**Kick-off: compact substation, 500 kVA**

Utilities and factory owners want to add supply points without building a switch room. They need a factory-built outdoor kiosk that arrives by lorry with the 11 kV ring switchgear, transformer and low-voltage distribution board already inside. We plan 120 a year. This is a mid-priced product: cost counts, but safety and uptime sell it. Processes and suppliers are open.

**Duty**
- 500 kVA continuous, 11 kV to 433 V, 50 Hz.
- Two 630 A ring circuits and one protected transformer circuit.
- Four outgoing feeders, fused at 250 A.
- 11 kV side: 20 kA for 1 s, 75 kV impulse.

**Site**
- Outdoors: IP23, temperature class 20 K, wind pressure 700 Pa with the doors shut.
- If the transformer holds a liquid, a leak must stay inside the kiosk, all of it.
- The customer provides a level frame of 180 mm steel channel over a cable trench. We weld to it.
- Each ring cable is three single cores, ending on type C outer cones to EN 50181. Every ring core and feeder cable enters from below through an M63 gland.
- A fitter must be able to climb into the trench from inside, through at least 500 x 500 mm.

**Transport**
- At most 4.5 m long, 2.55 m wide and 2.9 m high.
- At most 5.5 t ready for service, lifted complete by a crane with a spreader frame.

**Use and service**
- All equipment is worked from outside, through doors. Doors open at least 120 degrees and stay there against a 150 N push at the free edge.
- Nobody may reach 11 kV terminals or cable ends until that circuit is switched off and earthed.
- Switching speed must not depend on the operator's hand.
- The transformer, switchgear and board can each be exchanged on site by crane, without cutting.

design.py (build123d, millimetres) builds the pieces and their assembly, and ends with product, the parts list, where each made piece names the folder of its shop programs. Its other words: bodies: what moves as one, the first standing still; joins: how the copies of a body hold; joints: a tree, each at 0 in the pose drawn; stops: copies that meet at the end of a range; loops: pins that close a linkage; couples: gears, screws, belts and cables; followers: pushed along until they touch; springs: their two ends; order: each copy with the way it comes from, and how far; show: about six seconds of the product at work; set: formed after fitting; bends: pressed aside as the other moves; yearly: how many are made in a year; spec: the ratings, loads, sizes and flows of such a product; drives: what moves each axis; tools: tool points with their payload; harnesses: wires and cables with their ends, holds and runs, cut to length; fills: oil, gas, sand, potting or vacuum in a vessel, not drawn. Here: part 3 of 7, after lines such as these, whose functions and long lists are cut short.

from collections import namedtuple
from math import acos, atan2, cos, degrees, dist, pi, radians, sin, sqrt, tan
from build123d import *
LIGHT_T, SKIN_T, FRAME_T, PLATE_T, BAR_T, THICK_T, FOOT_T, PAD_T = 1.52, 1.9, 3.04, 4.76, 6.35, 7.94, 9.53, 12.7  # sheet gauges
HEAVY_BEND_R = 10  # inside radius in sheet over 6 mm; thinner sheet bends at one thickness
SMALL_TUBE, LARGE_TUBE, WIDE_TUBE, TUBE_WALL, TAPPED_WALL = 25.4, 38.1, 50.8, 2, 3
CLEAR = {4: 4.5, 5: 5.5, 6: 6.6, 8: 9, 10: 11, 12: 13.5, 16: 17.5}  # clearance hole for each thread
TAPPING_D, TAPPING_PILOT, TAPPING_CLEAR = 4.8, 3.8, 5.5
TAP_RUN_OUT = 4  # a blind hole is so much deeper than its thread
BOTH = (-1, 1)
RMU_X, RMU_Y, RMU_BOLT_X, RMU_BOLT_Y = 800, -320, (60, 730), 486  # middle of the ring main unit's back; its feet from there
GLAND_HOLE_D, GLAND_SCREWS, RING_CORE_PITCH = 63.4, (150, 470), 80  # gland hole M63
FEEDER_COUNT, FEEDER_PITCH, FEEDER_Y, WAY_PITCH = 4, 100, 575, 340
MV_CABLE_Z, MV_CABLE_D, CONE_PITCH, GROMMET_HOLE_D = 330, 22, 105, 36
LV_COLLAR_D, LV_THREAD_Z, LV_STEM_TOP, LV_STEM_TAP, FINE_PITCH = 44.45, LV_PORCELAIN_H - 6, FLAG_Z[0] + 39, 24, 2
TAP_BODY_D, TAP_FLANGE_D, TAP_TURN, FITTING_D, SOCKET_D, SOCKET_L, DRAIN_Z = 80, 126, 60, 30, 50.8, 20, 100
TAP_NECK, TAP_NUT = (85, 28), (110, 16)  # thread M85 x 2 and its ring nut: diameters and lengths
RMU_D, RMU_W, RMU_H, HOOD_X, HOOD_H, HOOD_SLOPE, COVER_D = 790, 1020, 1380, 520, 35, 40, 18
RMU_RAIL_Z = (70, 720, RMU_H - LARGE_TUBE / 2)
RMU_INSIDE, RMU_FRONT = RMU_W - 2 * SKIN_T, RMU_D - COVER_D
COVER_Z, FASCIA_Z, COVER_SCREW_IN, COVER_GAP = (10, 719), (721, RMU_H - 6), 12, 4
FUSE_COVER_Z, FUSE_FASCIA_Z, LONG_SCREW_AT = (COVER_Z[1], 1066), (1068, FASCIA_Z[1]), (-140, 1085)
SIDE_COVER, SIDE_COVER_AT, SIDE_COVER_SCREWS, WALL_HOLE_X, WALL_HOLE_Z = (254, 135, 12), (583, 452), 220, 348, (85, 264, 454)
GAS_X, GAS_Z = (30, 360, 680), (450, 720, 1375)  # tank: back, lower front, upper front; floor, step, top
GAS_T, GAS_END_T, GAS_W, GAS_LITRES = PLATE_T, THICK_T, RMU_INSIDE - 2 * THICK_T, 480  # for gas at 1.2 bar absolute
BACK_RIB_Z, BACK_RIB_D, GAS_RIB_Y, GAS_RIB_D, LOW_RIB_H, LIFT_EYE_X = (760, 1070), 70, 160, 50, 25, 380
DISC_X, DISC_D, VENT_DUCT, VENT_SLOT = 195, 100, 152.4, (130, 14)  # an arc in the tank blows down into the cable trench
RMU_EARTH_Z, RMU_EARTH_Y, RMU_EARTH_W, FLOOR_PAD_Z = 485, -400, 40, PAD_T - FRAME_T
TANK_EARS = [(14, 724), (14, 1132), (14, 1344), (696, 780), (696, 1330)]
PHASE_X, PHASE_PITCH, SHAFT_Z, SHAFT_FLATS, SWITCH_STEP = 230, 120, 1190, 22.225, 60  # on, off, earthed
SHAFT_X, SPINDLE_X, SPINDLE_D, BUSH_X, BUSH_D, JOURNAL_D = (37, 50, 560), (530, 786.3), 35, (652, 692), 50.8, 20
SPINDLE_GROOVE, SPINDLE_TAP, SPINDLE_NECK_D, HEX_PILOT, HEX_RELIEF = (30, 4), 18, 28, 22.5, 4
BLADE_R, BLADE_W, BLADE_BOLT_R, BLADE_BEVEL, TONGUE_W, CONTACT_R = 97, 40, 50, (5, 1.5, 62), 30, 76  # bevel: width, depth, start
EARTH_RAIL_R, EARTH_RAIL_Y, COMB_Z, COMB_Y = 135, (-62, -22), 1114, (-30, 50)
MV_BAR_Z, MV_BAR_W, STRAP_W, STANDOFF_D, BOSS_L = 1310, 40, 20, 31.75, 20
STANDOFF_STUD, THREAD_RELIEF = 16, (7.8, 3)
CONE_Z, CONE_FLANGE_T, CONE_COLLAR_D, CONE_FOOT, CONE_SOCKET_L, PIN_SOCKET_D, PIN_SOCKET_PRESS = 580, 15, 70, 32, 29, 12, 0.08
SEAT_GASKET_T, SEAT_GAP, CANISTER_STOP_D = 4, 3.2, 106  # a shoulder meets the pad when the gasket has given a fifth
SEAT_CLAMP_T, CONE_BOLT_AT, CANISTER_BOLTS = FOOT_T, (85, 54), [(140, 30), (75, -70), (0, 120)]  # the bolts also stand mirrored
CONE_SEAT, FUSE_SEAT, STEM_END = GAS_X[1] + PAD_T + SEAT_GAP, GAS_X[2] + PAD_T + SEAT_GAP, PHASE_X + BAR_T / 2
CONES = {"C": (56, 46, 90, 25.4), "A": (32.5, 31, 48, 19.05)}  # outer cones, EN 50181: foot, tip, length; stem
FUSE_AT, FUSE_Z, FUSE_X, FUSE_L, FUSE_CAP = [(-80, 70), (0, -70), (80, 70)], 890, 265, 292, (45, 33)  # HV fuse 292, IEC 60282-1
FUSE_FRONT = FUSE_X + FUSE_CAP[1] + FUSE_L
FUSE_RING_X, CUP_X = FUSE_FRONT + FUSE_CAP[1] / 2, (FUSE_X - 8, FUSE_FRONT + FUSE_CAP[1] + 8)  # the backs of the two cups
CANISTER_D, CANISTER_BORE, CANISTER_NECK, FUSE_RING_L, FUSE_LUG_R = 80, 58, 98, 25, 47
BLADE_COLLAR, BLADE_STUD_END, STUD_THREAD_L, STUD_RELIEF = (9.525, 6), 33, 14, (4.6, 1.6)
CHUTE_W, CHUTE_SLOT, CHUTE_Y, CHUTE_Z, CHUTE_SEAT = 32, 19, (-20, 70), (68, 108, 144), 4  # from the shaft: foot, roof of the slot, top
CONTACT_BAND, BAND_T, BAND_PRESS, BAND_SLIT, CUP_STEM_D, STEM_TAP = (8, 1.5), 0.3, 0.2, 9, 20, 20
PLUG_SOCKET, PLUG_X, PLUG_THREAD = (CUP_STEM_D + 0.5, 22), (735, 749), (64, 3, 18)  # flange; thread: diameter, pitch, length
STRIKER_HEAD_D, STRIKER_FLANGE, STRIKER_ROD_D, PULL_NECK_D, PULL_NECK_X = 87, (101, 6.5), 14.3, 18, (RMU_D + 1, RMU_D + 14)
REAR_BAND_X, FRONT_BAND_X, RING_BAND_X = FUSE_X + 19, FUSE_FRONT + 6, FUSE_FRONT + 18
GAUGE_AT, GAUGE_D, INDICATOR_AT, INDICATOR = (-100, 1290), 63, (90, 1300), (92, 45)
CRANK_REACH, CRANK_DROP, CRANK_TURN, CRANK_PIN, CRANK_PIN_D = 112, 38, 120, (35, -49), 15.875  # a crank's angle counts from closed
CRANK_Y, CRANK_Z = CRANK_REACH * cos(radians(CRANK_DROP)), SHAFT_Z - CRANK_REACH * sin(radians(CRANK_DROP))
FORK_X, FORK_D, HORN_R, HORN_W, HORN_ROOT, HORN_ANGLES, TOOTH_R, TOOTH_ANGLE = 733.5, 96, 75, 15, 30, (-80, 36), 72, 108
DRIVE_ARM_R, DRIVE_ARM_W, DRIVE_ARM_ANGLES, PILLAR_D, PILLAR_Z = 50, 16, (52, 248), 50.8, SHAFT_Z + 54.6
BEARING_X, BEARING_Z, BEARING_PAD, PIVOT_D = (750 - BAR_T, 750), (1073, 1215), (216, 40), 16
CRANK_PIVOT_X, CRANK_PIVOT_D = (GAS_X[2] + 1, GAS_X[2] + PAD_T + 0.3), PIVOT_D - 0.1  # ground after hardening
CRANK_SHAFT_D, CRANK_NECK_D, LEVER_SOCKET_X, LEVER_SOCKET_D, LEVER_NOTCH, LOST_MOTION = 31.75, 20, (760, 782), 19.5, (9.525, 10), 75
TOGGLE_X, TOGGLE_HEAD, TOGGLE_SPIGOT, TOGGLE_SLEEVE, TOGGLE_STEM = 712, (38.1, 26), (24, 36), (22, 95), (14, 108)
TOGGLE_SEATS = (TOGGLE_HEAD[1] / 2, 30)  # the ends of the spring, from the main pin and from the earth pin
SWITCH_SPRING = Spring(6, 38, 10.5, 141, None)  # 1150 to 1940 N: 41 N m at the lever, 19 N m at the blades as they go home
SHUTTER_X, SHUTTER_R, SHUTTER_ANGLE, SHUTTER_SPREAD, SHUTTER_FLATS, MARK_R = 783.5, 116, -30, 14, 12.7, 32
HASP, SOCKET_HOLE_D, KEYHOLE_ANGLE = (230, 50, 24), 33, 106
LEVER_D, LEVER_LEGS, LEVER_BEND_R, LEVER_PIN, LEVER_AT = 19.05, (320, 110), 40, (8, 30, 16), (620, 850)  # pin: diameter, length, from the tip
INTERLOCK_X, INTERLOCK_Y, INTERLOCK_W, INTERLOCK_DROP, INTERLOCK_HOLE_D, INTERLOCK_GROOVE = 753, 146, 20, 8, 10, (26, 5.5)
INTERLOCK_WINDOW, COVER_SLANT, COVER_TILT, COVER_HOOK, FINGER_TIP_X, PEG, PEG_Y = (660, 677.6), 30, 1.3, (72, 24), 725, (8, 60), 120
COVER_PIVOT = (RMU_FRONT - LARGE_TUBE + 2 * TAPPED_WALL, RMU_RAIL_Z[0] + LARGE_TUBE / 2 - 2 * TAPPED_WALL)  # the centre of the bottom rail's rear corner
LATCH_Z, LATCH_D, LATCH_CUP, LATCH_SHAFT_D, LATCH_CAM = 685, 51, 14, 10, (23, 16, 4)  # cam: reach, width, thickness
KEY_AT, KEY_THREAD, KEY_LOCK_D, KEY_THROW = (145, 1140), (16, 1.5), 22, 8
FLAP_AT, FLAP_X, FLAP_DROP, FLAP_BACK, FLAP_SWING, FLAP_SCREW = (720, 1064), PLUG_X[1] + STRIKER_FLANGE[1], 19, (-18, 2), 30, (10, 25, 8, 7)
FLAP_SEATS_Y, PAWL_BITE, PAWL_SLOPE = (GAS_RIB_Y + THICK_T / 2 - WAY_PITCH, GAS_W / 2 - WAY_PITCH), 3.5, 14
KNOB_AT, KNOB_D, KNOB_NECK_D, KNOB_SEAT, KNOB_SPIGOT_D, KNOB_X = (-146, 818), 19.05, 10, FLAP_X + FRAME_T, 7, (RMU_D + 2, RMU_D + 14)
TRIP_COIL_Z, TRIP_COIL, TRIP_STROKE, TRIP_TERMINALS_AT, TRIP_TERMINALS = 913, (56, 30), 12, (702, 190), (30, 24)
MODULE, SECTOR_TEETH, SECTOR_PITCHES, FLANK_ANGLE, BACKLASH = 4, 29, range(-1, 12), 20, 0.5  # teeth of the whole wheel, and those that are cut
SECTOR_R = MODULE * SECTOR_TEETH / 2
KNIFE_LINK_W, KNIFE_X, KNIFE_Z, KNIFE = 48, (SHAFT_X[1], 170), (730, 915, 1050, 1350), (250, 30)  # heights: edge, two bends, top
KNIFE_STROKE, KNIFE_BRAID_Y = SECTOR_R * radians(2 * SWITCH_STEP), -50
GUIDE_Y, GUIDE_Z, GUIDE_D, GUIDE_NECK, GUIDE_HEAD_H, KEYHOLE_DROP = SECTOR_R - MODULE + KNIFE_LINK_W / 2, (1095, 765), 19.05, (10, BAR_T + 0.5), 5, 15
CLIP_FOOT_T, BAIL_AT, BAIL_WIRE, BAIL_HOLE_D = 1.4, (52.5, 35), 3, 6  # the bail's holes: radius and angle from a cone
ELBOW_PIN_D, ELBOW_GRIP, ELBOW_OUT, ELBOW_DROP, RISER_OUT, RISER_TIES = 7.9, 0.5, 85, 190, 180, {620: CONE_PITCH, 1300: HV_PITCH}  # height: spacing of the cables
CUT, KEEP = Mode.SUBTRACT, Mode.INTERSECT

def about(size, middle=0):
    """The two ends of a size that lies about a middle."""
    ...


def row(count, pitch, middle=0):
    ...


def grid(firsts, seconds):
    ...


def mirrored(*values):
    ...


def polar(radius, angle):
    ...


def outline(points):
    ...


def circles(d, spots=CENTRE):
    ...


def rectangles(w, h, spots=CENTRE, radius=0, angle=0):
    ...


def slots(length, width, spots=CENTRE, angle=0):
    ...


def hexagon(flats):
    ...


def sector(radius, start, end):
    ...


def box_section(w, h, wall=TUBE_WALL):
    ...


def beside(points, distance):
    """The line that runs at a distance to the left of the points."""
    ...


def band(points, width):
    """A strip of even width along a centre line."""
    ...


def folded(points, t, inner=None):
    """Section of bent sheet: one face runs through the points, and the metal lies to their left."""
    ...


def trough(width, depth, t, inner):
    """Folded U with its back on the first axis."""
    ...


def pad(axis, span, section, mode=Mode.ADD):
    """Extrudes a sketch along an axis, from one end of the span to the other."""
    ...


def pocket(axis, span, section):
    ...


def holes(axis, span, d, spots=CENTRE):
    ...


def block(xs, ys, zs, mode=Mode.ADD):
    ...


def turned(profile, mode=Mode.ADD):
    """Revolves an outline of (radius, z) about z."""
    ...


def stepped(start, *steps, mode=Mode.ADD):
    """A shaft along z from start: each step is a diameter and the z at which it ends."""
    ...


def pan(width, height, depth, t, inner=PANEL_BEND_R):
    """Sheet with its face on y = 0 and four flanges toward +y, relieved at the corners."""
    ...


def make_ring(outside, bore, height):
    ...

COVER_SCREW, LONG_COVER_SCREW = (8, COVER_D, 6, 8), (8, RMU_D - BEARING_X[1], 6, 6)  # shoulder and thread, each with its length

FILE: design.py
def make_tap_switch():
    """A ring nut under the lid draws its flange and seal down, so that no screw hole leads out of the oil."""
    with BuildPart() as part:
        stepped(-150, (TAP_BODY_D, -TAP_NECK[1]), (TAP_NECK[0], 0), (TAP_FLANGE_D, 8), (70, 24))
        holes("Z", (-20, 24), 16.1)
        for side in BOTH:  # end stops
            pad("Z", (24, 34), Rot(Z=side * TAP_TURN) * rectangles(8, 6, [(28, side * 8)]))
    return part.part


def make_tap_nut():
    outside, height = TAP_NUT
    with BuildPart() as part:
        pad("Z", (0, height), circles(outside))
        holes("Z", (0, height), TAP_NECK[0])
        for angle in row(4, 90):
            pocket("Z", (0, height), rectangles(7, 8, [polar(outside / 2, angle)], angle=angle))
    return part.part


def make_tap_knob():
    with BuildPart() as part:
        stepped(-19.9, (16, 24.1), (44, 52))
        block((0, 38), about(10), (25, 52))
    return part.part


# ======================================== Ring main unit ========================================
# Its round pieces lie along z, and z is the distance from the unit's back.


def hood_line():
    return [(RMU_D, RMU_H), (RMU_D - HOOD_SLOPE, RMU_H + HOOD_H), (HOOD_X, RMU_H + HOOD_H), (HOOD_X, RMU_H)]


def make_rmu_wall(side):
    with BuildPart() as part:
        pad("Y", (0, SKIN_T), outline([(0, 10), (RMU_D, 10), *hood_line(), (0, RMU_H)]))
        pad("X", (0, RMU_D), folded([(0, 20), (0, 0), (45, 0)], SKIN_T))
        holes("Y", (0, SKIN_T), CLEAR[6], TANK_EARS + grid([WALL_HOLE_X], WALL_HOLE_Z))
        holes("Y", (0, SKIN_T), TAPPING_PILOT, grid(about(SIDE_COVER_SCREWS, SIDE_COVER_AT[0]), [SIDE_COVER_AT[1]]) if side < 0 else [])
        holes("Z", (0, SKIN_T), CLEAR[10], grid(RMU_BOLT_X, [RMU_W / 2 - RMU_BOLT_Y]))
        if side > 0:
            mirror(about=Plane.XZ, mode=Mode.REPLACE)
    return part.part


def make_side_cover():
    with BuildPart() as part:
        pan(*SIDE_COVER, LIGHT_T, LIGHT_T)
        holes("Y", (0, LIGHT_T), TAPPING_CLEAR, grid(about(SIDE_COVER_SCREWS), [0]))
    return part.part


def make_rmu_hood():
    with BuildPart() as part:
        pad("Y", about(RMU_INSIDE), folded(hood_line(), SKIN_T))
        pocket("X", (HOOD_X, HOOD_X + SKIN_T), rectangles(THICK_T + 2, 2 * LOW_RIB_H + 2, grid(mirrored(GAS_RIB_Y), [RMU_H])))
        pocket("Z", (RMU_H, RMU_H + HOOD_H), rectangles(*TRIP_TERMINALS, [TRIP_TERMINALS_AT]))
    return part.part


def make_rmu_divider():
    with BuildPart() as part:  # parts the cable boxes
        pad("Z", (10, GAS_Z[1] - 4), folded([(-350, 0), (0, 0), (0, 25)], SKIN_T))
        block((-3 * SKIN_T, 0), (0, 25), (RMU_RAIL_Z[0] + 10, RMU_RAIL_Z[0] + 70), CUT)  # a cover's hook passes
    return part.part


def make_rmu_rail(word):
    """The covers hook over the bottom rail. The middle one guides the interlock bars and carries the covers' pegs."""
    ways, level = row(3, WAY_PITCH), RMU_RAIL_Z[1]
    with BuildPart() as part:
        pad("Y", about(RMU_INSIDE), box_section(LARGE_TUBE, WIDE_TUBE if word == "middle" else LARGE_TUBE, TAPPED_WALL))
        if word == "top":
            holes("X", (0, LARGE_TUBE / 2), 6, grid(ways, [FASCIA_Z[1] - COVER_SCREW_IN - RMU_RAIL_Z[2]]))  # M6
        if word == "middle":
            below, above = COVER_Z[1] - COVER_SCREW_IN - level, FASCIA_Z[0] + COVER_SCREW_IN - level
            holes("X", (0, LARGE_TUBE / 2), 6, grid(ways[:2], [above]))  # M6
            holes("X", about(LARGE_TUBE), PEG[0], grid(row(3, WAY_PITCH, PEG_Y), [below]))
            holes("Z", about(WIDE_TUBE), INTERLOCK_W + 1, grid([0], row(3, WAY_PITCH, INTERLOCK_Y)))
    return part.part


def rmu_panel(span):
    """A front panel of one way, between two heights."""
    with BuildPart() as part:
        pan(WAY_PITCH - 2 * COVER_GAP, span[1] - span[0], COVER_D, SKIN_T, SKIN_T)
    return Pos(0, 0, sum(span) / 2) * part.part


def make_cable_cover():
    """Its side flanges hook over the bottom rail, and a peg keeps it from being lifted: it is tilted out at the top, and then lifted away along its finger."""
    panel, top, half = rmu_panel(COVER_Z), COVER_Z[1] - COVER_SCREW_IN, WAY_PITCH / 2 - COVER_GAP
    (tip, height), v, z = COVER_HOOK, RMU_D - COVER_PIVOT[0], COVER_PIVOT[1]
    seat = beside([(COVER_D, z + (v - COVER_D) * tan(radians(COVER_TILT))), (v, z), (tip, z - (tip - v) * tan(radians(COVER_SLANT)))], 2 * TAPPED_WALL)
    hook = [(COVER_D, seat[0][1]), *seat[1:], (seat[2][0], z + 6 + height), (COVER_D, z + 6 + height)]
    with BuildPart() as part:
        add(panel)
        for start in (-half, half - SKIN_T):
            pad("X", (start, start + SKIN_T), outline(hook))
            pocket("X", (start, start + SKIN_T), outline([(COVER_D, z + 4), (COVER_D - 4, z - 26), (COVER_D - 4, 0), (COVER_D, 0)]))
        holes("Y", (0, SKIN_T), LATCH_D, [(0, LATCH_Z)])
        holes("Y", (0, SKIN_T), CLEAR[PEG[0]], [(PEG_Y, top)])
    return part.part


def make_cover_finger():
    """Slants through the window of the interlock bar: the cover can leave only if the bar can drop, and lifts it again as it shuts."""
    sill, lintel, slope, root = INTERLOCK_WINDOW[0] + 1, INTERLOCK_WINDOW[1] - 0.3, tan(radians(COVER_SLANT)), RMU_D - SKIN_T
    back, front = about(PLATE_T, INTERLOCK_X)
    lower = [(x, sill + (x - back) * slope) for x in (FINGER_TIP_X, root)]
    with BuildPart() as part:
        pad("Y", about(PLATE_T), outline(lower + [(x, lintel + (x - front) * slope) for x in (root, FINGER_TIP_X)]))
    return part.part


def make_latch_cup():
    r = LATCH_D / 2
    with BuildPart() as part:
        turned([(0, -LATCH_CUP), (r - 1, -LATCH_CUP), (r + 0.5, -SKIN_T), (r - 0.1, -SKIN_T), (r - 0.1, 0), (r + 4, 0), (r + 3, 2), (0, 2)])
        stepped(-LATCH_CUP, (LATCH_SHAFT_D + 0.1, 3 - LATCH_CUP), (LATCH_D - 5, 2), mode=CUT)
        pad("Z", (3 - LATCH_CUP, 8 - LATCH_CUP), rectangles(3, 11, [(4.5, 18)]) + rectangles(11, 3, [(18, 4.5)]))  # stops
    return part.part


def make_latch_wing():
    """Its cam turns up behind the middle rail."""
    (reach, width, t), behind = LATCH_CAM, -COVER_D - LARGE_TUBE - 0.1
    with BuildPart() as part:
        stepped(behind, (LATCH_SHAFT_D, -LATCH_CUP - 3), (width, -LATCH_CUP - 0.1), (LATCH_SHAFT_D, 3.1 - LATCH_CUP), (width, 6 - LATCH_CUP))
        pad("Z", (4 - LATCH_CUP, 1), slots(LATCH_D - 10, 6, angle=90))
        pad("Z", (behind - t, behind), rectangles(width, reach + width / 2, [(0, (reach - width / 2) / 2)], 3))
    return part.part


def make_fuse_cover():
    panel = rmu_panel(FUSE_COVER_Z)
    with BuildPart() as part:
        add(panel)
        holes("Y", (0, SKIN_T), STRIKER_HEAD_D + 4, [(y, FUSE_Z + z) for y, z in FUSE_AT])
        pocket("Y", (0, SKIN_T), slots(KNOB_D + 22, KNOB_D + 2, [KNOB_AT], 90))
    return part.part


def crank_spots():
    return grid(mirrored(CRANK_Y), [CRANK_Z])


def make_fascia(fuses):
    """The red shutter shows through one of three slots: on, off or earthed."""
    span, through = FUSE_FASCIA_Z if fuses else FASCIA_Z, (0, SKIN_T)
    panel, (main, earth) = rmu_panel(span), crank_spots()
    with BuildPart() as part:
        add(panel)
        holes("Y", through, CLEAR[COVER_SCREW[0]], [(0, span[1] - COVER_SCREW_IN), LONG_SCREW_AT if fuses else (0, span[0] + COVER_SCREW_IN)])
        holes("Y", through, JOURNAL_D, [(0, SHAFT_Z)])
        holes("Y", through, SOCKET_HOLE_D, [earth] if fuses else [main, earth])
        pocket("Y", through, rectangles(*INDICATOR, [INDICATOR_AT]))
        for k in range(3):
            pocket("Y", through, Pos(0, SHAFT_Z) * Rot(Z=SHUTTER_ANGLE - k * SWITCH_STEP) * slots(18, 8, [(MARK_R, 0)]))
        if fuses:  # the lever's pin leaves by the keyhole only after the spring has been charged for tripping
            pocket("Y", through, circles(LEVER_D + 2, [main]) + rectangles(LEVER_PIN[1] + 2, LEVER_PIN[0] + 1, [main], angle=KEYHOLE_ANGLE))
            holes("Y", through, KEY_LOCK_D + 2, [KEY_AT])
            holes("Y", through, GAUGE_D + 2, [GAUGE_AT])
    return part.part


def make_hasp():
    """A padlock through its flanges bars a socket."""
    with BuildPart() as part:
        pad("X", about(HASP[0]), Pos(0, CRANK_Z) * Rot(Z=90) * trough(*HASP[1:], SKIN_T, SKIN_T))
        holes("Y", (-SKIN_T, 0), SOCKET_HOLE_D, crank_spots())
        holes("Z", about(HASP[1], CRANK_Z), 10, grid(mirrored(CRANK_Y), [10 - HASP[2]]))
    return part.part


def make_gas_tank_front():
    (back, low, high), (floor, step, top) = GAS_X, GAS_Z
    with BuildPart() as part:
        pad("Y", about(GAS_W), folded([(back + GAS_T, floor), (low, floor), (low, step), (high, step), (high, top)], GAS_T))
        holes("X", (low - GAS_T, low), 62, [(y, CONE_Z) for way in row(3, WAY_PITCH) for y in row(3, CONE_PITCH, way)])
        holes("X", (high - GAS_T, high), BUSH_D + 0.1, grid(row(3, WAY_PITCH), [SHAFT_Z]))
        holes("X", (high - GAS_T, high), CANISTER_NECK + 2, [(WAY_PITCH + y, FUSE_Z + z) for y, z in FUSE_AT])
        holes("X", (high - GAS_T, high), 22, [(WAY_PITCH + GAUGE_AT[0], GAUGE_AT[1])])
        holes("Z", (floor, floor + GAS_T), DISC_D, [(DISC_X, 0)])
    return part.part


def make_gas_tank_back():
    with BuildPart() as part:
        block((0, GAS_T), about(GAS_W), GAS_Z[::2])
        holes("X", (0, GAS_T), GUIDE_D + 0.1, grid([WAY_PITCH + GUIDE_Y], GUIDE_Z))
    return part.part


def make_gas_tank_end():
    (_, low, high), (floor, step, top) = GAS_X, GAS_Z
    nose, through = high + GAS_RIB_D, about(GAS_END_T)
    with BuildPart() as part:
        pad("Y", through, outline([(0, floor - 10), (low + 10, floor - 10), (low + 10, step - 10), (nose, step - 10), (nose, top + GAS_T), (0, top + GAS_T)]))
        holes("Y", through, 6, TANK_EARS)  # M6
        holes("Y", through, FLAP_SCREW[2], [FLAP_AT])  # M8
    return part.part


def make_front_rib():
    with BuildPart() as part:
        block((GAS_X[2], GAS_X[2] + GAS_RIB_D), about(THICK_T), (GAS_Z[1] + 15, GAS_Z[2]))
        holes("Y", about(THICK_T), FLAP_SCREW[2], [FLAP_AT])  # M8
    return part.part


def make_lid_rib():
    """Stiffens the lid; the unit is lifted by its eye."""
    (back, _, front), knee, eye = GAS_X, HOOD_X - 15, [(LIFT_EYE_X, GAS_RIB_D - 5)]
    with BuildPart() as part:
        pad("Y", about(THICK_T), outline([(back, 0), (front, 0), (front, LOW_RIB_H), (knee, LOW_RIB_H), (knee - 25, GAS_RIB_D), (back, GAS_RIB_D)]) + circles(70, eye))
        holes("Y", about(THICK_T), 30, eye)
    return part.part


def make_bursting_disc():
    r = DISC_D / 2
    with BuildPart() as part:
        turned([(r, 0), (r + 12, 0), (r + 12, 14), (r, 14), (r, 10), (r / 2, 4), (0, 2), (0, 1.5), (r / 2, 3.5), (r, 9.5)])
    return part.part


def make_vent_duct():
    with BuildPart() as part:
        pad("Z", (3, GAS_Z[0]), box_section(VENT_DUCT, VENT_DUCT, TAPPED_WALL))
    return part.part


def make_rmu_earth_bar():
    """Bolted to the tank in each cable box, where it takes the cables' screens; its leg goes down to the base."""
    face, ways = GAS_X[1] + PAD_T, row(3, WAY_PITCH)
    with BuildPart() as part:
        block((face, face + BAR_T), mirrored(RMU_W / 2 - 50), about(RMU_EARTH_W, RMU_EARTH_Z))
        pad("Y", about(RMU_EARTH_W, RMU_EARTH_Y), folded([(face, RMU_EARTH_Z), (face, FLOOR_PAD_Z + BAR_T), (RMU_BOLT_X[0] - 25, FLOOR_PAD_Z + BAR_T)], BAR_T))
        holes("X", (face, face + BAR_T), CLEAR[12], [(y, RMU_EARTH_Z) for way in ways for y in row(3, 90, way)])
        holes("Z", (0, FLOOR_PAD_Z + BAR_T), CLEAR[12], [(RMU_BOLT_X[0], RMU_EARTH_Y)])
    return part.part


def seat_bolts(fuses):
    """They stand so that the clamp plate presses each flange home all round."""
    return sorted({(side * y, z) for y, z in CANISTER_BOLTS for side in BOTH}) if fuses else grid(*map(mirrored, CONE_BOLT_AT))


def make_seat_plate(t, bore, hole, fuses=False):
    """Pad, gasket or clamp plate for three bushings or three fuse canisters."""
    with BuildPart() as part:
        pad("X", (0, t), rectangles(*((310, 290) if fuses else (316, 136)), radius=10))
        holes("X", (0, t), bore, FUSE_AT if fuses else grid(row(3, CONE_PITCH), [0]))
        holes("X", (0, t), hole, seat_bolts(fuses))
    return part.part


def make_cone_pad():
    plate, lug = make_seat_plate(PAD_T, 62, 8), RMU_EARTH_Z - CONE_Z
    with BuildPart() as part:
        add(plate)
        block((0, PAD_T), about(60), (lug - RMU_EARTH_W / 2, -60))
        holes("X", (0, PAD_T), 12, [(0, lug)])  # M12
    return part.part


def make_cone_clamp():
    plate, (dy, dz) = make_seat_plate(SEAT_CLAMP_T, CONE_COLLAR_D + 0.5, CLEAR[8]), polar(*BAIL_AT)
    with BuildPart() as part:
        add(plate)
        holes("X", (0, SEAT_CLAMP_T), BAIL_HOLE_D, [(y + side * dy, side * dz) for y, side in grid(row(3, CONE_PITCH), BOTH)])
    return part.part


def make_canister_clamp():
    plate = make_seat_plate(SEAT_CLAMP_T, CANISTER_NECK + 0.5, CLEAR[8], fuses=True)
    with BuildPart() as part:
        add(plate)
        holes("X", (0, SEAT_CLAMP_T), 8, [(0, TRIP_COIL_Z - FUSE_Z)])  # M8
    return part.part


def cone_span(kind):
    foot = CONE_SEAT + CONE_FOOT + (12 if kind == "A" else 0)
    return foot, foot + CONES[kind][2]


def make_cone_bushing(kind):
    """The gauze screen in its collar, which is the capacitive tap, is left out"""
    (foot_d, tip_d, _, stem), (foot, tip), face = CONES[kind], cone_span(kind), CONE_SEAT + CONE_FLANGE_T
    collar = [(24.25, CONE_SEAT + CONE_FOOT), (24.25, foot)] if kind == "A" else []
    shoulder = [(30, CONE_SEAT - SEAT_GAP), (CONE_COLLAR_D / 2, CONE_SEAT - SEAT_GAP), (CONE_COLLAR_D / 2, CONE_SEAT)]
    with BuildPart() as part:
        turned([(stem / 2, STEM_END + 18), (20, STEM_END + 18), (30, CONE_SEAT - 30), *shoulder, (45, CONE_SEAT), (45, face), (CONE_COLLAR_D / 2, face),
                (CONE_COLLAR_D / 2, CONE_SEAT + CONE_FOOT), *collar, (foot_d / 2, foot), (tip_d / 2, tip), (stem / 2, tip)])
    return part.part


def make_cone_stem(kind):
    tip = cone_span(kind)[1]
    with BuildPart() as part:
        pad("Z", (STEM_END, tip), circles(CONES[kind][3]))
        holes("Z", (STEM_END, STEM_END + STEM_TAP + TAP_RUN_OUT), 10)  # M10
        holes("Z", (tip - CONE_SOCKET_L - TAP_RUN_OUT, tip), 16 if kind == "C" else PIN_SOCKET_D)  # M16, or the seat of the pin socket
    return part.part


def make_pin_socket():
    """Its louvres are drawn as one crest, as far as they stand before the elbow's pin spreads them"""
    r, seat, length = ELBOW_PIN_D / 2, (PIN_SOCKET_D + PIN_SOCKET_PRESS) / 2, CONE_SOCKET_L + TAP_RUN_OUT
    with BuildPart() as part:
        turned([(r + 0.1, -length), (seat, -length), (seat, 0), (r + 0.1, 0), (r + 0.1, -6), (r - 0.2, -13), (r + 0.1, -20)])
    return part.part


def make_fuse_cup(rear):
    """Takes a cap of the fuse in a sprung contact band: the rear one is cast in the canister, the front one sits on the plug."""
    start, groove = (FUSE_X, REAR_BAND_X) if rear else (FUSE_FRONT, FRONT_BAND_X)
    with BuildPart() as part:
        if rear:
            stepped(STEM_END, (CUP_STEM_D, CUP_X[0]), (CANISTER_BORE - 1, FUSE_X + FUSE_CAP[1] - 2))
            holes("Z", (STEM_END, STEM_END + STEM_TAP + TAP_RUN_OUT), 10)  # M10
        else:
            stepped(FUSE_FRONT + 2, (CANISTER_BORE - 0.2, CUP_X[1]), (CUP_STEM_D, CUP_X[1] + PLUG_SOCKET[1] - 2))
            pocket("Z", (RING_BAND_X, RING_BAND_X + CONTACT_BAND[0]), circles(CANISTER_BORE) - circles(CANISTER_BORE - 2 * CONTACT_BAND[1]))
            holes("Z", (FUSE_FRONT, FUSE_SEAT), STRIKER_ROD_D + 0.7)
        holes("Z", (start, start + FUSE_CAP[1]), FUSE_CAP[0] + 0.4)
        holes("Z", (groove, groove + CONTACT_BAND[0]), FUSE_CAP[0] + 2 * CONTACT_BAND[1])
    return part.part


def fuse_ring_section():
    with BuildSketch() as sketch:
        Circle(CANISTER_BORE / 2 + 5)
        Rectangle(STRAP_W, FUSE_LUG_R, align=(Align.CENTER, Align.MIN))
        fillet([corner for corner in sketch.vertices() if 1 < corner.Y < FUSE_LUG_R - 1], 6)
    return sketch.sketch


def make_fuse_ring():
    with BuildPart() as part:
        pad("Z", about(FUSE_RING_L, FUSE_RING_X), fuse_ring_section())
        holes("Z", (FUSE_FRONT, FUSE_SEAT), CANISTER_BORE)
        holes("Y", (FUSE_LUG_R - 13, FUSE_LUG_R), 8, [(0, FUSE_RING_X)])  # M8
    return part.part


def make_fuse_canister(mouth=PLUG_THREAD[0]):
    """The mouth is cast at the bore's size, then bored and threaded M64 x 3."""
    with BuildPart() as part:
        stepped(STEM_END + 12, (CANISTER_D, FUSE_SEAT - SEAT_GAP), (CANISTER_STOP_D, FUSE_SEAT), (120, FUSE_SEAT + CONE_FLANGE_T), (CANISTER_NECK, PLUG_X[0]))
        stepped(STEM_END, (CUP_STEM_D, CUP_X[0]), (CANISTER_BORE - 1, FUSE_X + FUSE_CAP[1] - 2), (CANISTER_BORE, PLUG_X[0]), mode=CUT)
        holes("Z", (PLUG_X[0] - PLUG_THREAD[2] - 2 * TAP_RUN_OUT, PLUG_X[0]), mouth)
        pocket("Z", about(FUSE_RING_L, FUSE_RING_X), fuse_ring_section())
    return part.part


def make_contact_band(floor_d, crest_d):
    """A slit ring of arched strip that springs into its groove, drawn as far as it stands unloaded; its louvres are left out"""
    w, t = CONTACT_BAND[0], BAND_T if crest_d > floor_d else -BAND_T
    arch = [(floor_d / 2, 0), (crest_d / 2 - t, w / 2 - 1), (crest_d / 2 - t, w / 2 + 1), (floor_d / 2, w)]
    with BuildPart() as part:
        turned(arch + [(r + t, z) for r, z in arch[::-1]])
        block((0, CANISTER_BORE), about(BAND_SLIT), (0, w), CUT)
    return part.part


def make_hv_fuse():
    with BuildPart() as part:
        stepped(FUSE_X, (FUSE_CAP[0], FUSE_X + FUSE_CAP[1]), (53, FUSE_FRONT), (FUSE_CAP[0], FUSE_FRONT + FUSE_CAP[1]))
    return part.part


def make_fuse_plug():
    """Screws into the canister; the striker's rod slides in it."""
    d, _, length = PLUG_THREAD
    with BuildPart() as part:
        stepped(CUP_X[1], (CANISTER_BORE - 0.4, PLUG_X[0] - length), (d, PLUG_X[0] - TAP_RUN_OUT), (d - 5, PLUG_X[0]), (CANISTER_NECK, PLUG_X[1]))
        stepped(CUP_X[1], (PLUG_SOCKET[0], CUP_X[1] + PLUG_SOCKET[1]), (STRIKER_ROD_D + 0.2, PLUG_X[1]), mode=CUT)
    return part.part


def make_striker_head():
    """A blown fuse's striker drives it out: its flange swings the trip flap, and it stands proud of the cover."""
    with BuildPart() as part:
        stepped(FUSE_FRONT + FUSE_CAP[1] + 1, (STRIKER_ROD_D, PLUG_X[1]), (STRIKER_FLANGE[0], FLAP_X), (STRIKER_HEAD_D, PULL_NECK_X[0]), (PULL_NECK_D, PULL_NECK_X[1]), (28, RMU_D + 22))
    return part.part


def make_trip_flap():
    """Hangs on two screws in front of the three striker heads and the trip coil. Its left ear is the pawl, whose top is square to the line from its pivot."""
    (back, front), floor, arm = FLAP_BACK, -FLAP_DROP - FRAME_T, FLAP_X - FLAP_AT[0]
    left, right = FLAP_SEATS_Y[0] + FLAP_SCREW[1] - FRAME_T - 0.3, FLAP_SEATS_Y[1] - FLAP_SCREW[1] + FRAME_T + 0.3
    seat, height = FORK_X - FLAP_AT[0], CRANK_Z - FLAP_AT[1]
    ear = [(back, -14), (front, -14), (seat - 2.5, -7)]
    pawl = [(seat - 2.5, 20), (seat + PAWL_BITE, 45), *[(seat + x, height - x * tan(radians(PAWL_SLOPE))) for x in (PAWL_BITE, -10)]]
    low, high = (FUSE_Z + z for _, z in FUSE_AT[1:])
    blade = rectangles(70, 2 * (FLAP_AT[1] - high) + 10, [(0, FLAP_AT[1])]) + rectangles(56, high - low, [(0, FUSE_Z)]) + band([(-15, 875), (-65, 845), KNOB_AT], 24) + circles(24, [KNOB_AT])
    blade -= circles(STRIKER_HEAD_D + 3, [(0, low)]) + circles(KNOB_SPIGOT_D + 0.1, [KNOB_AT])
    with BuildPart() as part:
        pad("Y", about(WAY_PITCH), folded([(back, floor), (arm, floor), (arm, low - FLAP_AT[1] - 20)], FRAME_T))
        pad("X", (back, arm + FRAME_T), Pos(0, -FLAP_AT[1]) * blade, KEEP)
        pad("X", FLAP_BACK, folded([(left, -14), (left, floor), (right, floor), (right, -14)], FRAME_T))
        pad("Y", (left, left + FRAME_T), outline([*ear, *pawl, (back, 10)]))
        pad("Y", (right - FRAME_T, right), outline([*ear, (seat - 2.5, 10), (back, 10)]))
        holes("Y", (left, right), FLAP_SCREW[0] + 0.2)
    return part.part


def make_trip_coil():
    with BuildPart() as part:
        stepped(-8, (8, 0), TRIP_COIL)
        stepped(2, (12.1, 6 + TRIP_STROKE), (8.1, TRIP_COIL[1]), mode=CUT)
    return part.part


def make_trip_plunger():
    with BuildPart() as part:
        stepped(2, (12, 6), (8, FLAP_X - FUSE_SEAT - CONE_FLANGE_T - SEAT_CLAMP_T))
    return part.part

def make_knife_sector():
    base = SECTOR_R * cos(radians(FLANK_ANGLE))

    def involute(radius):
        return degrees(tan(acos(base / radius)) - acos(base / radius))

    half = degrees((pi * MODULE / 2 - BACKLASH) / (2 * SECTOR_R)) + involute(SECTOR_R)
    with BuildSketch() as tooth:
        with BuildLine():
            first, second = [ThreePointArc(*[polar(r, side * (half - involute(r))) for r in (base, SECTOR_R, SECTOR_R + MODULE)], mode=Mode.PRIVATE) for side in BOTH]
            add([first, second])
            Line(first @ 1, second @ 1)
            Polyline(first @ 0, (SECTOR_R / 2, 0), second @ 0)
        make_face()
    angles = [k * 360 / SECTOR_TEETH for k in SECTOR_PITCHES]
    with BuildPart() as part:
        pad("X", (0, BAR_T), circles(44) + sector(SECTOR_R - 1.25 * MODULE, angles[0] - 6, angles[-1] + 6) + [Rot(Z=angle) * tooth.sketch for angle in angles])
        pocket("X", (0, BAR_T), hexagon(SHAFT_FLATS + 0.2))
    return part.part


def make_earth_knife():
    """A rack that slides on two posts. As the way is earthed its edge enters three clips behind the fuses."""
    (back, front), (edge, low, high, top), through = KNIFE_X, KNIFE_Z, (0, PHASE_X)
    shape = rectangles(KNIFE_LINK_W, top - edge, [(GUIDE_Y, (edge + top) / 2)]) + rectangles(*KNIFE, [(0, edge + KNIFE[1] / 2)], 8)
    flank = [(depth, pi * MODULE / 4 - depth * tan(radians(FLANK_ANGLE))) for depth in (1.25 * MODULE, -MODULE)]
    gap = outline(flank + [(y, -z) for y, z in flank[::-1]])
    with BuildPart() as part:
        pad("Y", about(2 * KNIFE[0]), folded([(back, top), (back, high), (front, low), (front, edge)], BAR_T))
        pad("X", through, shape, KEEP)
        for k in SECTOR_PITCHES:
            pocket("X", through, Pos(SECTOR_R, SHAFT_Z + k * pi * MODULE) * gap)
        for z in GUIDE_Z:
            pocket("X", through, slots(KNIFE_STROKE + KEYHOLE_DROP + GUIDE_NECK[0] + 0.3, GUIDE_NECK[0] + 0.3, [(GUIDE_Y, z + (KNIFE_STROKE - KEYHOLE_DROP) / 2)], 90))
            holes("X", through, GUIDE_D + 0.5, [(GUIDE_Y, z - KEYHOLE_DROP)])
    return part.part


def make_guide_post(x):
    start, end = about(GUIDE_NECK[1], x + BAR_T / 2)
    with BuildPart() as part:
        stepped(GAS_X[0], (GUIDE_D, start), (GUIDE_NECK[0], end), (GUIDE_D, end + GUIDE_HEAD_H))
    return part.part


def make_earth_clip():
    """Two leaves on one foot, drawn as they stand before the knife spreads them."""
    foot, middle, t = STEM_END - BAR_T - CLIP_FOOT_T / 2, KNIFE_X[1] + BAR_T / 2, CLIP_FOOT_T / 2
    with BuildPart() as part:
        for side in BOTH:
            level, x = 17 + 3 * side, foot + side * t / 2
            jaw = [(middle + side * out, z) for out, z in ((6, level), (6, 28), (BAR_T / 2, 41), (7, 50))]
            pad("Y", about(30), band([(x, -12), (x, level), *jaw], t))
        holes("X", about(CLIP_FOOT_T, foot), CLEAR[10])
    return part.part


def hinge_head(width, shift, drop):
    """Outline of a link: a contact ring round the shaft, and a strip that steps aside on its way down."""
    way = [(0, SHAFT_Z), (0, SHAFT_Z - 85), (shift, SHAFT_Z - drop), (shift, CONE_Z - 20)] if shift else [(0, SHAFT_Z), (0, CONE_Z - 20)]
    return band(way, width) + circles(56, [(0, SHAFT_Z)]) - circles(26, [(0, SHAFT_Z)])


def make_ring_link(outer):
    """From a blade's hinge to its cable bushing; x = 0 is the middle phase."""
    x = -BAR_T / 2
    way = [(x + PHASE_PITCH, GAS_Z[2]), (x + PHASE_PITCH, 940), (x, 820), (x, GAS_Z[0])] if outer else [(x, GAS_Z[2]), (x, GAS_Z[0])]
    with BuildPart() as part:
        pad("Y", about(WAY_PITCH), folded(way, BAR_T))
        pad("X", about(3 * PHASE_PITCH), hinge_head(MV_BAR_W, outer * CONE_PITCH, 215), KEEP)
        holes("X", about(BAR_T), CLEAR[10], [(outer * CONE_PITCH, CONE_Z)])
    return part.part


def make_link_comb():
    """Spans the tank from back to front, and holds the heads of three links against the forces of a fault."""
    with BuildPart() as part:
        block((GAS_X[0] + GAS_T, GAS_X[2] - GAS_T), COMB_Y, (0, FOOT_T))
        pocket("Z", (0, FOOT_T), slots(MV_BAR_W + BAR_T - 2 * COMB_Y[0], BAR_T + 0.1, grid(row(3, PHASE_PITCH, PHASE_X), [COMB_Y[0]]), 90))
    return part.part


def make_fuse_feed(phase):
    """From a blade's hinge to the front contact of its fuse."""
    x, (y, z), lug = row(3, PHASE_PITCH, PHASE_X - BAR_T / 2)[phase], FUSE_AT[phase], FUSE_RING_X
    level = FUSE_Z + z + FUSE_LUG_R
    with BuildPart() as part:
        pad("Y", about(WAY_PITCH), folded([(x, GAS_Z[2]), (x, level), (lug + 12, level)], BAR_T))
        pad("X", (0, RMU_D), hinge_head(STRAP_W, y, 150), KEEP)
        holes("Z", (level, level + BAR_T), CLEAR[8], [(lug, y)])
    return part.part


def make_fuse_tail(outer):
    ends = [(FUSE_AT[1 + outer][0], FUSE_Z + FUSE_AT[1 + outer][1]), (outer * CONE_PITCH, CONE_Z)]
    with BuildPart() as part:
        pad("X", about(BAR_T), band(ends, STRAP_W) + circles(30, ends))
        holes("X", about(BAR_T), CLEAR[10], ends)
    return part.part


def make_mv_busbar():
    """Its three tongues are the fixed contacts."""
    tongue = MV_BAR_Z - SHAFT_Z - CONTACT_R
    with BuildPart() as part:
        pad("X", about(BAR_T), slots(2 * (WAY_PITCH + CHUTE_Y[1]) + 1.5 * MV_BAR_W, MV_BAR_W) + rectangles(TONGUE_W, tongue, grid(row(3, WAY_PITCH), [-tongue / 2]), 6))
        pocket("X", about(BAR_T), rectangles(CHUTE_Y[1] - CHUTE_Y[0] + 2, 2 * CHUTE_SEAT, grid(row(3, WAY_PITCH, sum(CHUTE_Y) / 2), [MV_BAR_W / 2])))
        holes("X", about(BAR_T), CLEAR[10], grid(row(2, WAY_PITCH), [0]))
    return part.part


def make_earth_rail():
    """One copper strip, from which the three earthing tongues and two feet are bent."""
    flat = (EARTH_RAIL_R, EARTH_RAIL_R + BAR_T)
    with BuildPart() as part:
        pad("Y", EARTH_RAIL_Y, Pos((GAS_X[0] + GAS_X[2]) / 2, flat[1]) * Rot(Z=180) * trough(GAS_X[2] - GAS_X[0] - 2 * GAS_T, 50, BAR_T, HEAVY_BEND_R))
        for x in row(3, PHASE_PITCH, PHASE_X + BAR_T / 2):
            pad("Y", about(TONGUE_W), folded([(x, CONTACT_R), (x, EARTH_RAIL_R), (x + 60, EARTH_RAIL_R)], BAR_T))
            block((x + 25, x + 60), (EARTH_RAIL_Y[1], 0), flat)
    return part.part


def make_standoff(length):
    with BuildPart() as part:
        stepped(-STANDOFF_STUD, (10, -THREAD_RELIEF[1]), (THREAD_RELIEF[0], 0), (STANDOFF_D, length))  # M10
        holes("Z", (length - STEM_TAP - TAP_RUN_OUT, length), 10)  # M10
    return part.part


def make_blade(hole):
    """Both edges of its inner face are bevelled, so that a tongue parts the pair."""
    (width, depth, start), face, edge = BLADE_BEVEL, PLATE_T / 2, BLADE_W / 2
    with BuildPart() as part:
        pad("Z", about(PLATE_T), circles(52) + rectangles(BLADE_W, BLADE_R, [(0, BLADE_R / 2)], 6))
        pocket("Z", about(PLATE_T), hexagon(SHAFT_FLATS + 0.2))
        holes("Z", about(PLATE_T), hole, [(0, BLADE_BOLT_R)])
        for side in BOTH:
            pocket("Y", (start, BLADE_R), outline([(side * edge, face), (side * (edge - width), face), (side * edge, face - depth)][::side]))
    return part.part


def make_blade_stud():
    """Screws into one blade and carries the spring that presses the other on. Its collar keeps the pair apart while the switch is off."""
    start = -BAR_T / 2
    with BuildPart() as part:
        stepped(start - PLATE_T - 1, (6, start - STUD_RELIEF[1]), (STUD_RELIEF[0], start), (BLADE_COLLAR[0], start + BLADE_COLLAR[1]), (6, BLADE_STUD_END))  # M6 at each end
        chamfer([part.edges().sort_by(Axis.Z)[k] for k in (0, -1)], 0.6)
    return part.part


def make_spring(spring):
    return make_ring(spring.outer, spring.outer - 2 * spring.wire, spring.fitted_length)


def make_arc_chute():
    """Sits astride a busbar. The opening blades draw the arc along its narrow slot, and the hot gas leaves by the vents."""
    foot, roof, top = CHUTE_Z
    with BuildPart() as part:
        pad("Y", CHUTE_Y, rectangles(CHUTE_W, top - foot, [(0, (foot + top) / 2)], 3))
        pocket("Y", CHUTE_Y, rectangles(CHUTE_SLOT, 2 * roof, radius=2))
        block(about(BAR_T + 0.4), CHUTE_Y, (foot, MV_BAR_Z - SHAFT_Z + MV_BAR_W / 2 - CHUTE_SEAT), CUT)
        pocket("X", about(CHUTE_W), slots(24, 5, grid(row(4, 12, 42), [(foot + roof) / 2]), 90))
    return part.part


def make_bush(outside, bore, length):
    with BuildPart() as part:
        add(make_ring(outside, bore, length))
        chamfer(part.edges().group_by(Axis.Z)[-1].sort_by(SortBy.RADIUS)[0], 1)
    return part.part


def hex_socket(mouth, floor):
    """Broached in a drilled hole that leaves room for the chips."""
    holes("Z", (mouth, floor + HEX_RELIEF), HEX_PILOT)
    pocket("Z", (mouth, floor), hexagon(SHAFT_FLATS + 0.1))


def make_switch_shaft():
    with BuildPart() as part:
        pad("Z", SHAFT_X[:2], circles(JOURNAL_D - 0.1))
        chamfer(part.edges().sort_by(Axis.Z)[0], 1)
        pad("Z", SHAFT_X[1:], hexagon(SHAFT_FLATS))
    return part.part


def make_spindle_blank():
    groove, journal = about(SPINDLE_GROOVE[1], sum(BUSH_X) / 2), SPINDLE_D - 0.1
    with BuildPart() as part:
        stepped(SPINDLE_X[0], (journal, groove[0]), (SPINDLE_GROOVE[0], groove[1]), (journal, BUSH_X[1] + 0.5), (SPINDLE_NECK_D, BEARING_X[0] - 0.3), (JOURNAL_D - 0.1, SPINDLE_X[1]))
        chamfer(part.edges().sort_by(Axis.Z)[0], 1.5)
    return part.part


def make_switch_spindle():
    with BuildPart() as part:
        add(make_spindle_blank())
        for start, flats in ((FORK_X, SHAFT_FLATS), (SHUTTER_X, SHUTTER_FLATS)):
            pocket("Z", (start, SPINDLE_X[1]), circles(SPINDLE_D) - hexagon(flats))
        hex_socket(SPINDLE_X[0], SHAFT_X[2])
        holes("Z", (SPINDLE_X[1] - SPINDLE_TAP - TAP_RUN_OUT, SPINDLE_X[1]), 6)  # M6
    return part.part


def make_o_ring(bore, cord):
    with BuildPart() as part:
        Torus((bore + cord) / 2, cord / 2)
    return part.part


def make_drive_lever():
    """The main fork works one arm, the earth fork the other. At off each arm lies on a horn, so that it can turn neither way."""
    with BuildPart() as part:
        pad("Z", (0, FOOT_T), circles(46))
        for angle in DRIVE_ARM_ANGLES:
            pad("Z", (0, FOOT_T), slots(DRIVE_ARM_R + DRIVE_ARM_W, DRIVE_ARM_W, [polar(DRIVE_ARM_R / 2, angle)], angle))
        pocket("Z", (0, FOOT_T), hexagon(SHAFT_FLATS + 0.2))
    return part.part


def make_fork():
    """One horn opens, the other closes; they stand so far apart that neither meets the drive lever before dead centre."""
    with BuildPart() as part:
        pad("Z", about(FOOT_T), circles(FORK_D) + sector(TOOTH_R, HORN_ANGLES[1], TOOTH_ANGLE))
        for side, angle in zip(BOTH, HORN_ANGLES):
            stem = [(HORN_R, side * (0.5 - HORN_W / 2)), (HORN_R, side * (HORN_W / 2 - 0.5)), (HORN_ROOT, side * HORN_ROOT), (HORN_ROOT, side * 2)]
            pad("Z", about(FOOT_T), Rot(Z=angle) * (outline(stem[::side]) + circles(HORN_W, [(HORN_R, 0)])))
        holes("Z", about(FOOT_T), CRANK_SHAFT_D + 0.1)
        holes("Z", about(FOOT_T), PIVOT_D, [polar(*CRANK_PIN)])
    return part.part


def make_crank_blank(grinding_stock=0):
    groove = about(INTERLOCK_GROOVE[1], INTERLOCK_X)
    with BuildPart() as part:
        stepped(CRANK_PIVOT_X[0], (CRANK_PIVOT_D + 2 * grinding_stock, CRANK_PIVOT_X[1]), (CRANK_NECK_D, FORK_X - 0.5),
                (CRANK_SHAFT_D, groove[0]), (INTERLOCK_GROOVE[0], groove[1]), (CRANK_SHAFT_D, LEVER_SOCKET_X[1]))
        holes("Z", LEVER_SOCKET_X, LEVER_SOCKET_D)
    return part.part


def notch_angles():
    return row(4, LOST_MOTION / 3)


def make_crank_shaft():
    """The lever's pin has play in its notches, so that the spring runs ahead of the hand. The cross hole stands upright when the crank is closed."""
    blank = make_crank_blank()
    with BuildPart() as part:
        add(blank)
        for angle in notch_angles():
            pocket("Z", (LEVER_SOCKET_X[1] - LEVER_NOTCH[1], LEVER_SOCKET_X[1]), rectangles(2 * CRANK_SHAFT_D, LEVER_NOTCH[0], angle=angle))
        holes("Y", about(CRANK_SHAFT_D), INTERLOCK_HOLE_D, [(0, INTERLOCK_X)])
    return part.part


def crank_pins(angle):
    """The y and z of the two crank pins, with the main crank at an angle and the earth crank open."""
    main, earth = (polar(CRANK_PIN[0], CRANK_PIN[1] + turn) for turn in (angle, CRANK_TURN))
    return (main[0] - CRANK_Y, CRANK_Z + main[1]), (CRANK_Y - earth[0], CRANK_Z + earth[1])


def switch_spring(angle):
    return SWITCH_SPRING._replace(fitted_length=round(dist(*crank_pins(angle)) - sum(TOGGLE_SEATS), 2))


def make_toggle(sleeve):
    """Sleeve and rod slide in each other and keep the spring straight; each hangs on a crank pin. The spring's first coil grips the sleeve."""
    d, back = TOGGLE_HEAD[0], -TOGGLE_HEAD[1] / 2
    with BuildPart() as part:
        if sleeve:
            stepped(back, (d, TOGGLE_SEATS[0]), (SWITCH_SPRING.outer - 2 * SWITCH_SPRING.wire + 0.04, TOGGLE_SEATS[0] + 10), (TOGGLE_SPIGOT[0], TOGGLE_SLEEVE[1]))
            holes("Z", TOGGLE_SLEEVE, TOGGLE_STEM[0])
        else:
            stepped(back, (d, TOGGLE_SEATS[1]), TOGGLE_SPIGOT, (TOGGLE_STEM[0] - 0.1, TOGGLE_STEM[1]))
        holes("X", about(d), PIVOT_D)
    return part.part


def make_bearing_pad():
    with BuildPart() as part:
        pad("X", (0, PAD_T), rectangles(*BEARING_PAD, radius=6))
        holes("X", (0, PAD_T), PIVOT_D, grid(mirrored(CRANK_Y), [0]))
    return part.part


def make_stop_pillar():
    """Stops the drive lever at on and at earthed, and carries the bearing plate."""
    with BuildPart() as part:
        pad("Z", (GAS_X[2], BEARING_X[0]), circles(PILLAR_D))
        holes("Z", (BEARING_X[0] - LV_STEM_TAP - TAP_RUN_OUT, BEARING_X[0]), 12)  # M12
    return part.part


def make_bearing_plate():
    """Front bearing of all three ways. The crank pins meet the ends of its arcs."""
    with BuildSketch() as arcs:
        for side, start in zip(BOTH, (CRANK_PIN[1], 180 - CRANK_PIN[1] - CRANK_TURN)):
            with BuildLine(mode=Mode.PRIVATE):
                arc = CenterArc((side * CRANK_Y, CRANK_Z), CRANK_PIN[0], start, CRANK_TURN)
            SlotArc(arc, CRANK_PIN_D + 0.3)
    with BuildPart() as part:
        block(BEARING_X, about(RMU_INSIDE - 12), BEARING_Z)
        pad("X", BEARING_X, slots(120, PILLAR_D, grid(row(3, WAY_PITCH), [BEARING_Z[1] - 5]), 90))
        for y in row(3, WAY_PITCH):
            bores = circles(CRANK_SHAFT_D + 0.2, crank_spots()) + circles(JOURNAL_D + 0.1, [(0, SHAFT_Z)]) + circles(CLEAR[12], [(0, PILLAR_Z)])
            pocket("X", BEARING_X, Pos(y, 0) * (bores + arcs.sketch))
        holes("X", BEARING_X, LONG_COVER_SCREW[2], [(WAY_PITCH + LONG_SCREW_AT[0], LONG_SCREW_AT[1])])  # M6
        holes("X", BEARING_X, KEY_THREAD[0], [(WAY_PITCH + KEY_AT[0], KEY_AT[1])])  # M16 x 1.5
    return part.part


def make_shutter():
    """Turns with the blades: it covers the earth socket while the way is on, and the main socket while it is earthed."""
    with BuildPart() as part:
        pad("Z", (0, FRAME_T), circles(30) + sector(SHUTTER_R, *about(2 * SHUTTER_SPREAD, SHUTTER_ANGLE)) + rectangles(60, 22, [polar(30, SHUTTER_ANGLE)], angle=SHUTTER_ANGLE))
        pocket("Z", (0, FRAME_T), hexagon(SHUTTER_FLATS + 0.2))
    return part.part


def make_interlock_bar():
    """Hangs astride the groove of the earth crank. Only when the way is earthed can its nose drop into the cross hole,
    which frees the cover; there it locks the crank until the cover is back."""
    inner = INTERLOCK_GROOVE[0] / 2 + 0.3
    leg, crown = inner + INTERLOCK_W / 2, inner + INTERLOCK_DROP - 1 + INTERLOCK_W / 2
    foot, (sill, lintel) = INTERLOCK_Y - CRANK_Y, (z - CRANK_Z for z in INTERLOCK_WINDOW)
    with BuildPart() as part:
        pad("X", about(PLATE_T), band([(-leg, -4), (-leg, crown), (leg, crown), (leg, -50), (foot, -90), (foot, sill - 12)], INTERLOCK_W))
        block(about(PLATE_T), about(INTERLOCK_HOLE_D - 2), (inner, crown))
        block(about(PLATE_T), about(PLATE_T + 2, foot), (sill, lintel), CUT)
    return part.part


def make_key_lock():
    """Its bolt can pass the earth fork only when the way is earthed. The key then comes out, and opens a transformer guard."""
    with BuildPart() as part:
        stepped(-BAR_T, (KEY_THREAD[0], 0), (KEY_LOCK_D, 44))
        stepped(-BAR_T, (10.1, 10), (14.1, 20 + KEY_THROW), (10.1, 44), mode=CUT)
    return part.part


def make_key_bolt():
    with BuildPart() as part:
        stepped(-BAR_T, (10, 10 + KEY_THROW), (14, 20 + KEY_THROW), (10, 56))
        pad("X", about(3), rectangles(20, 22, [(0, 65)], 5))
    return part.part


def make_trip_knob():
    """Pulled, it opens the fuse switch."""
    with BuildPart() as part:
        stepped(FLAP_X, (KNOB_SPIGOT_D, KNOB_SEAT), (KNOB_NECK_D, KNOB_X[0]), (KNOB_D, KNOB_X[1]))
        fillet(part.edges().sort_by(Axis.Z)[-1], 3)
    return part.part


def make_operating_lever():
    """Its short leg enters the socket of a crank, and drives it by a cross pin."""
    grip, nose = LEVER_LEGS
    with BuildPart() as part:
        with BuildLine(Plane.XZ):
            FilletPolyline((0, 0), (0, grip), (nose, grip), radius=LEVER_BEND_R)
        with BuildSketch():
            Circle(LEVER_D / 2)
        sweep()
        chamfer(part.faces().filter_by(GeomType.PLANE).edges(), 1)
        holes("Y", about(LEVER_D), LEVER_PIN[0], [(nose - LEVER_PIN[2], grip)])
    return part.part


def make_lever_clip():
    with BuildPart() as part:
        block(about(30), (-LEVER_D, 3 - LEVER_D), about(30))
        pad("Z", about(16), circles(LEVER_D + 5) + rectangles(8, LEVER_D, [(0, -LEVER_D / 2)]))
        pocket("Z", about(16), circles(LEVER_D) + rectangles(LEVER_D - 2, LEVER_D, [(0, LEVER_D / 2)]))
    return part.part


def make_cleat_rail():
    """Spans a cable box, and takes the weight of the three ring cores off their bushings."""
    with BuildPart() as part:
        pad("Y", about(WAY_PITCH - SKIN_T), folded([(-40, -35), (0, -35), (0, 25)], PLATE_T))
        holes("X", (-PLATE_T, 0), 10, grid(about(RING_CORE_PITCH, -SKIN_T / 2), [0]))  # M10
    return part.part
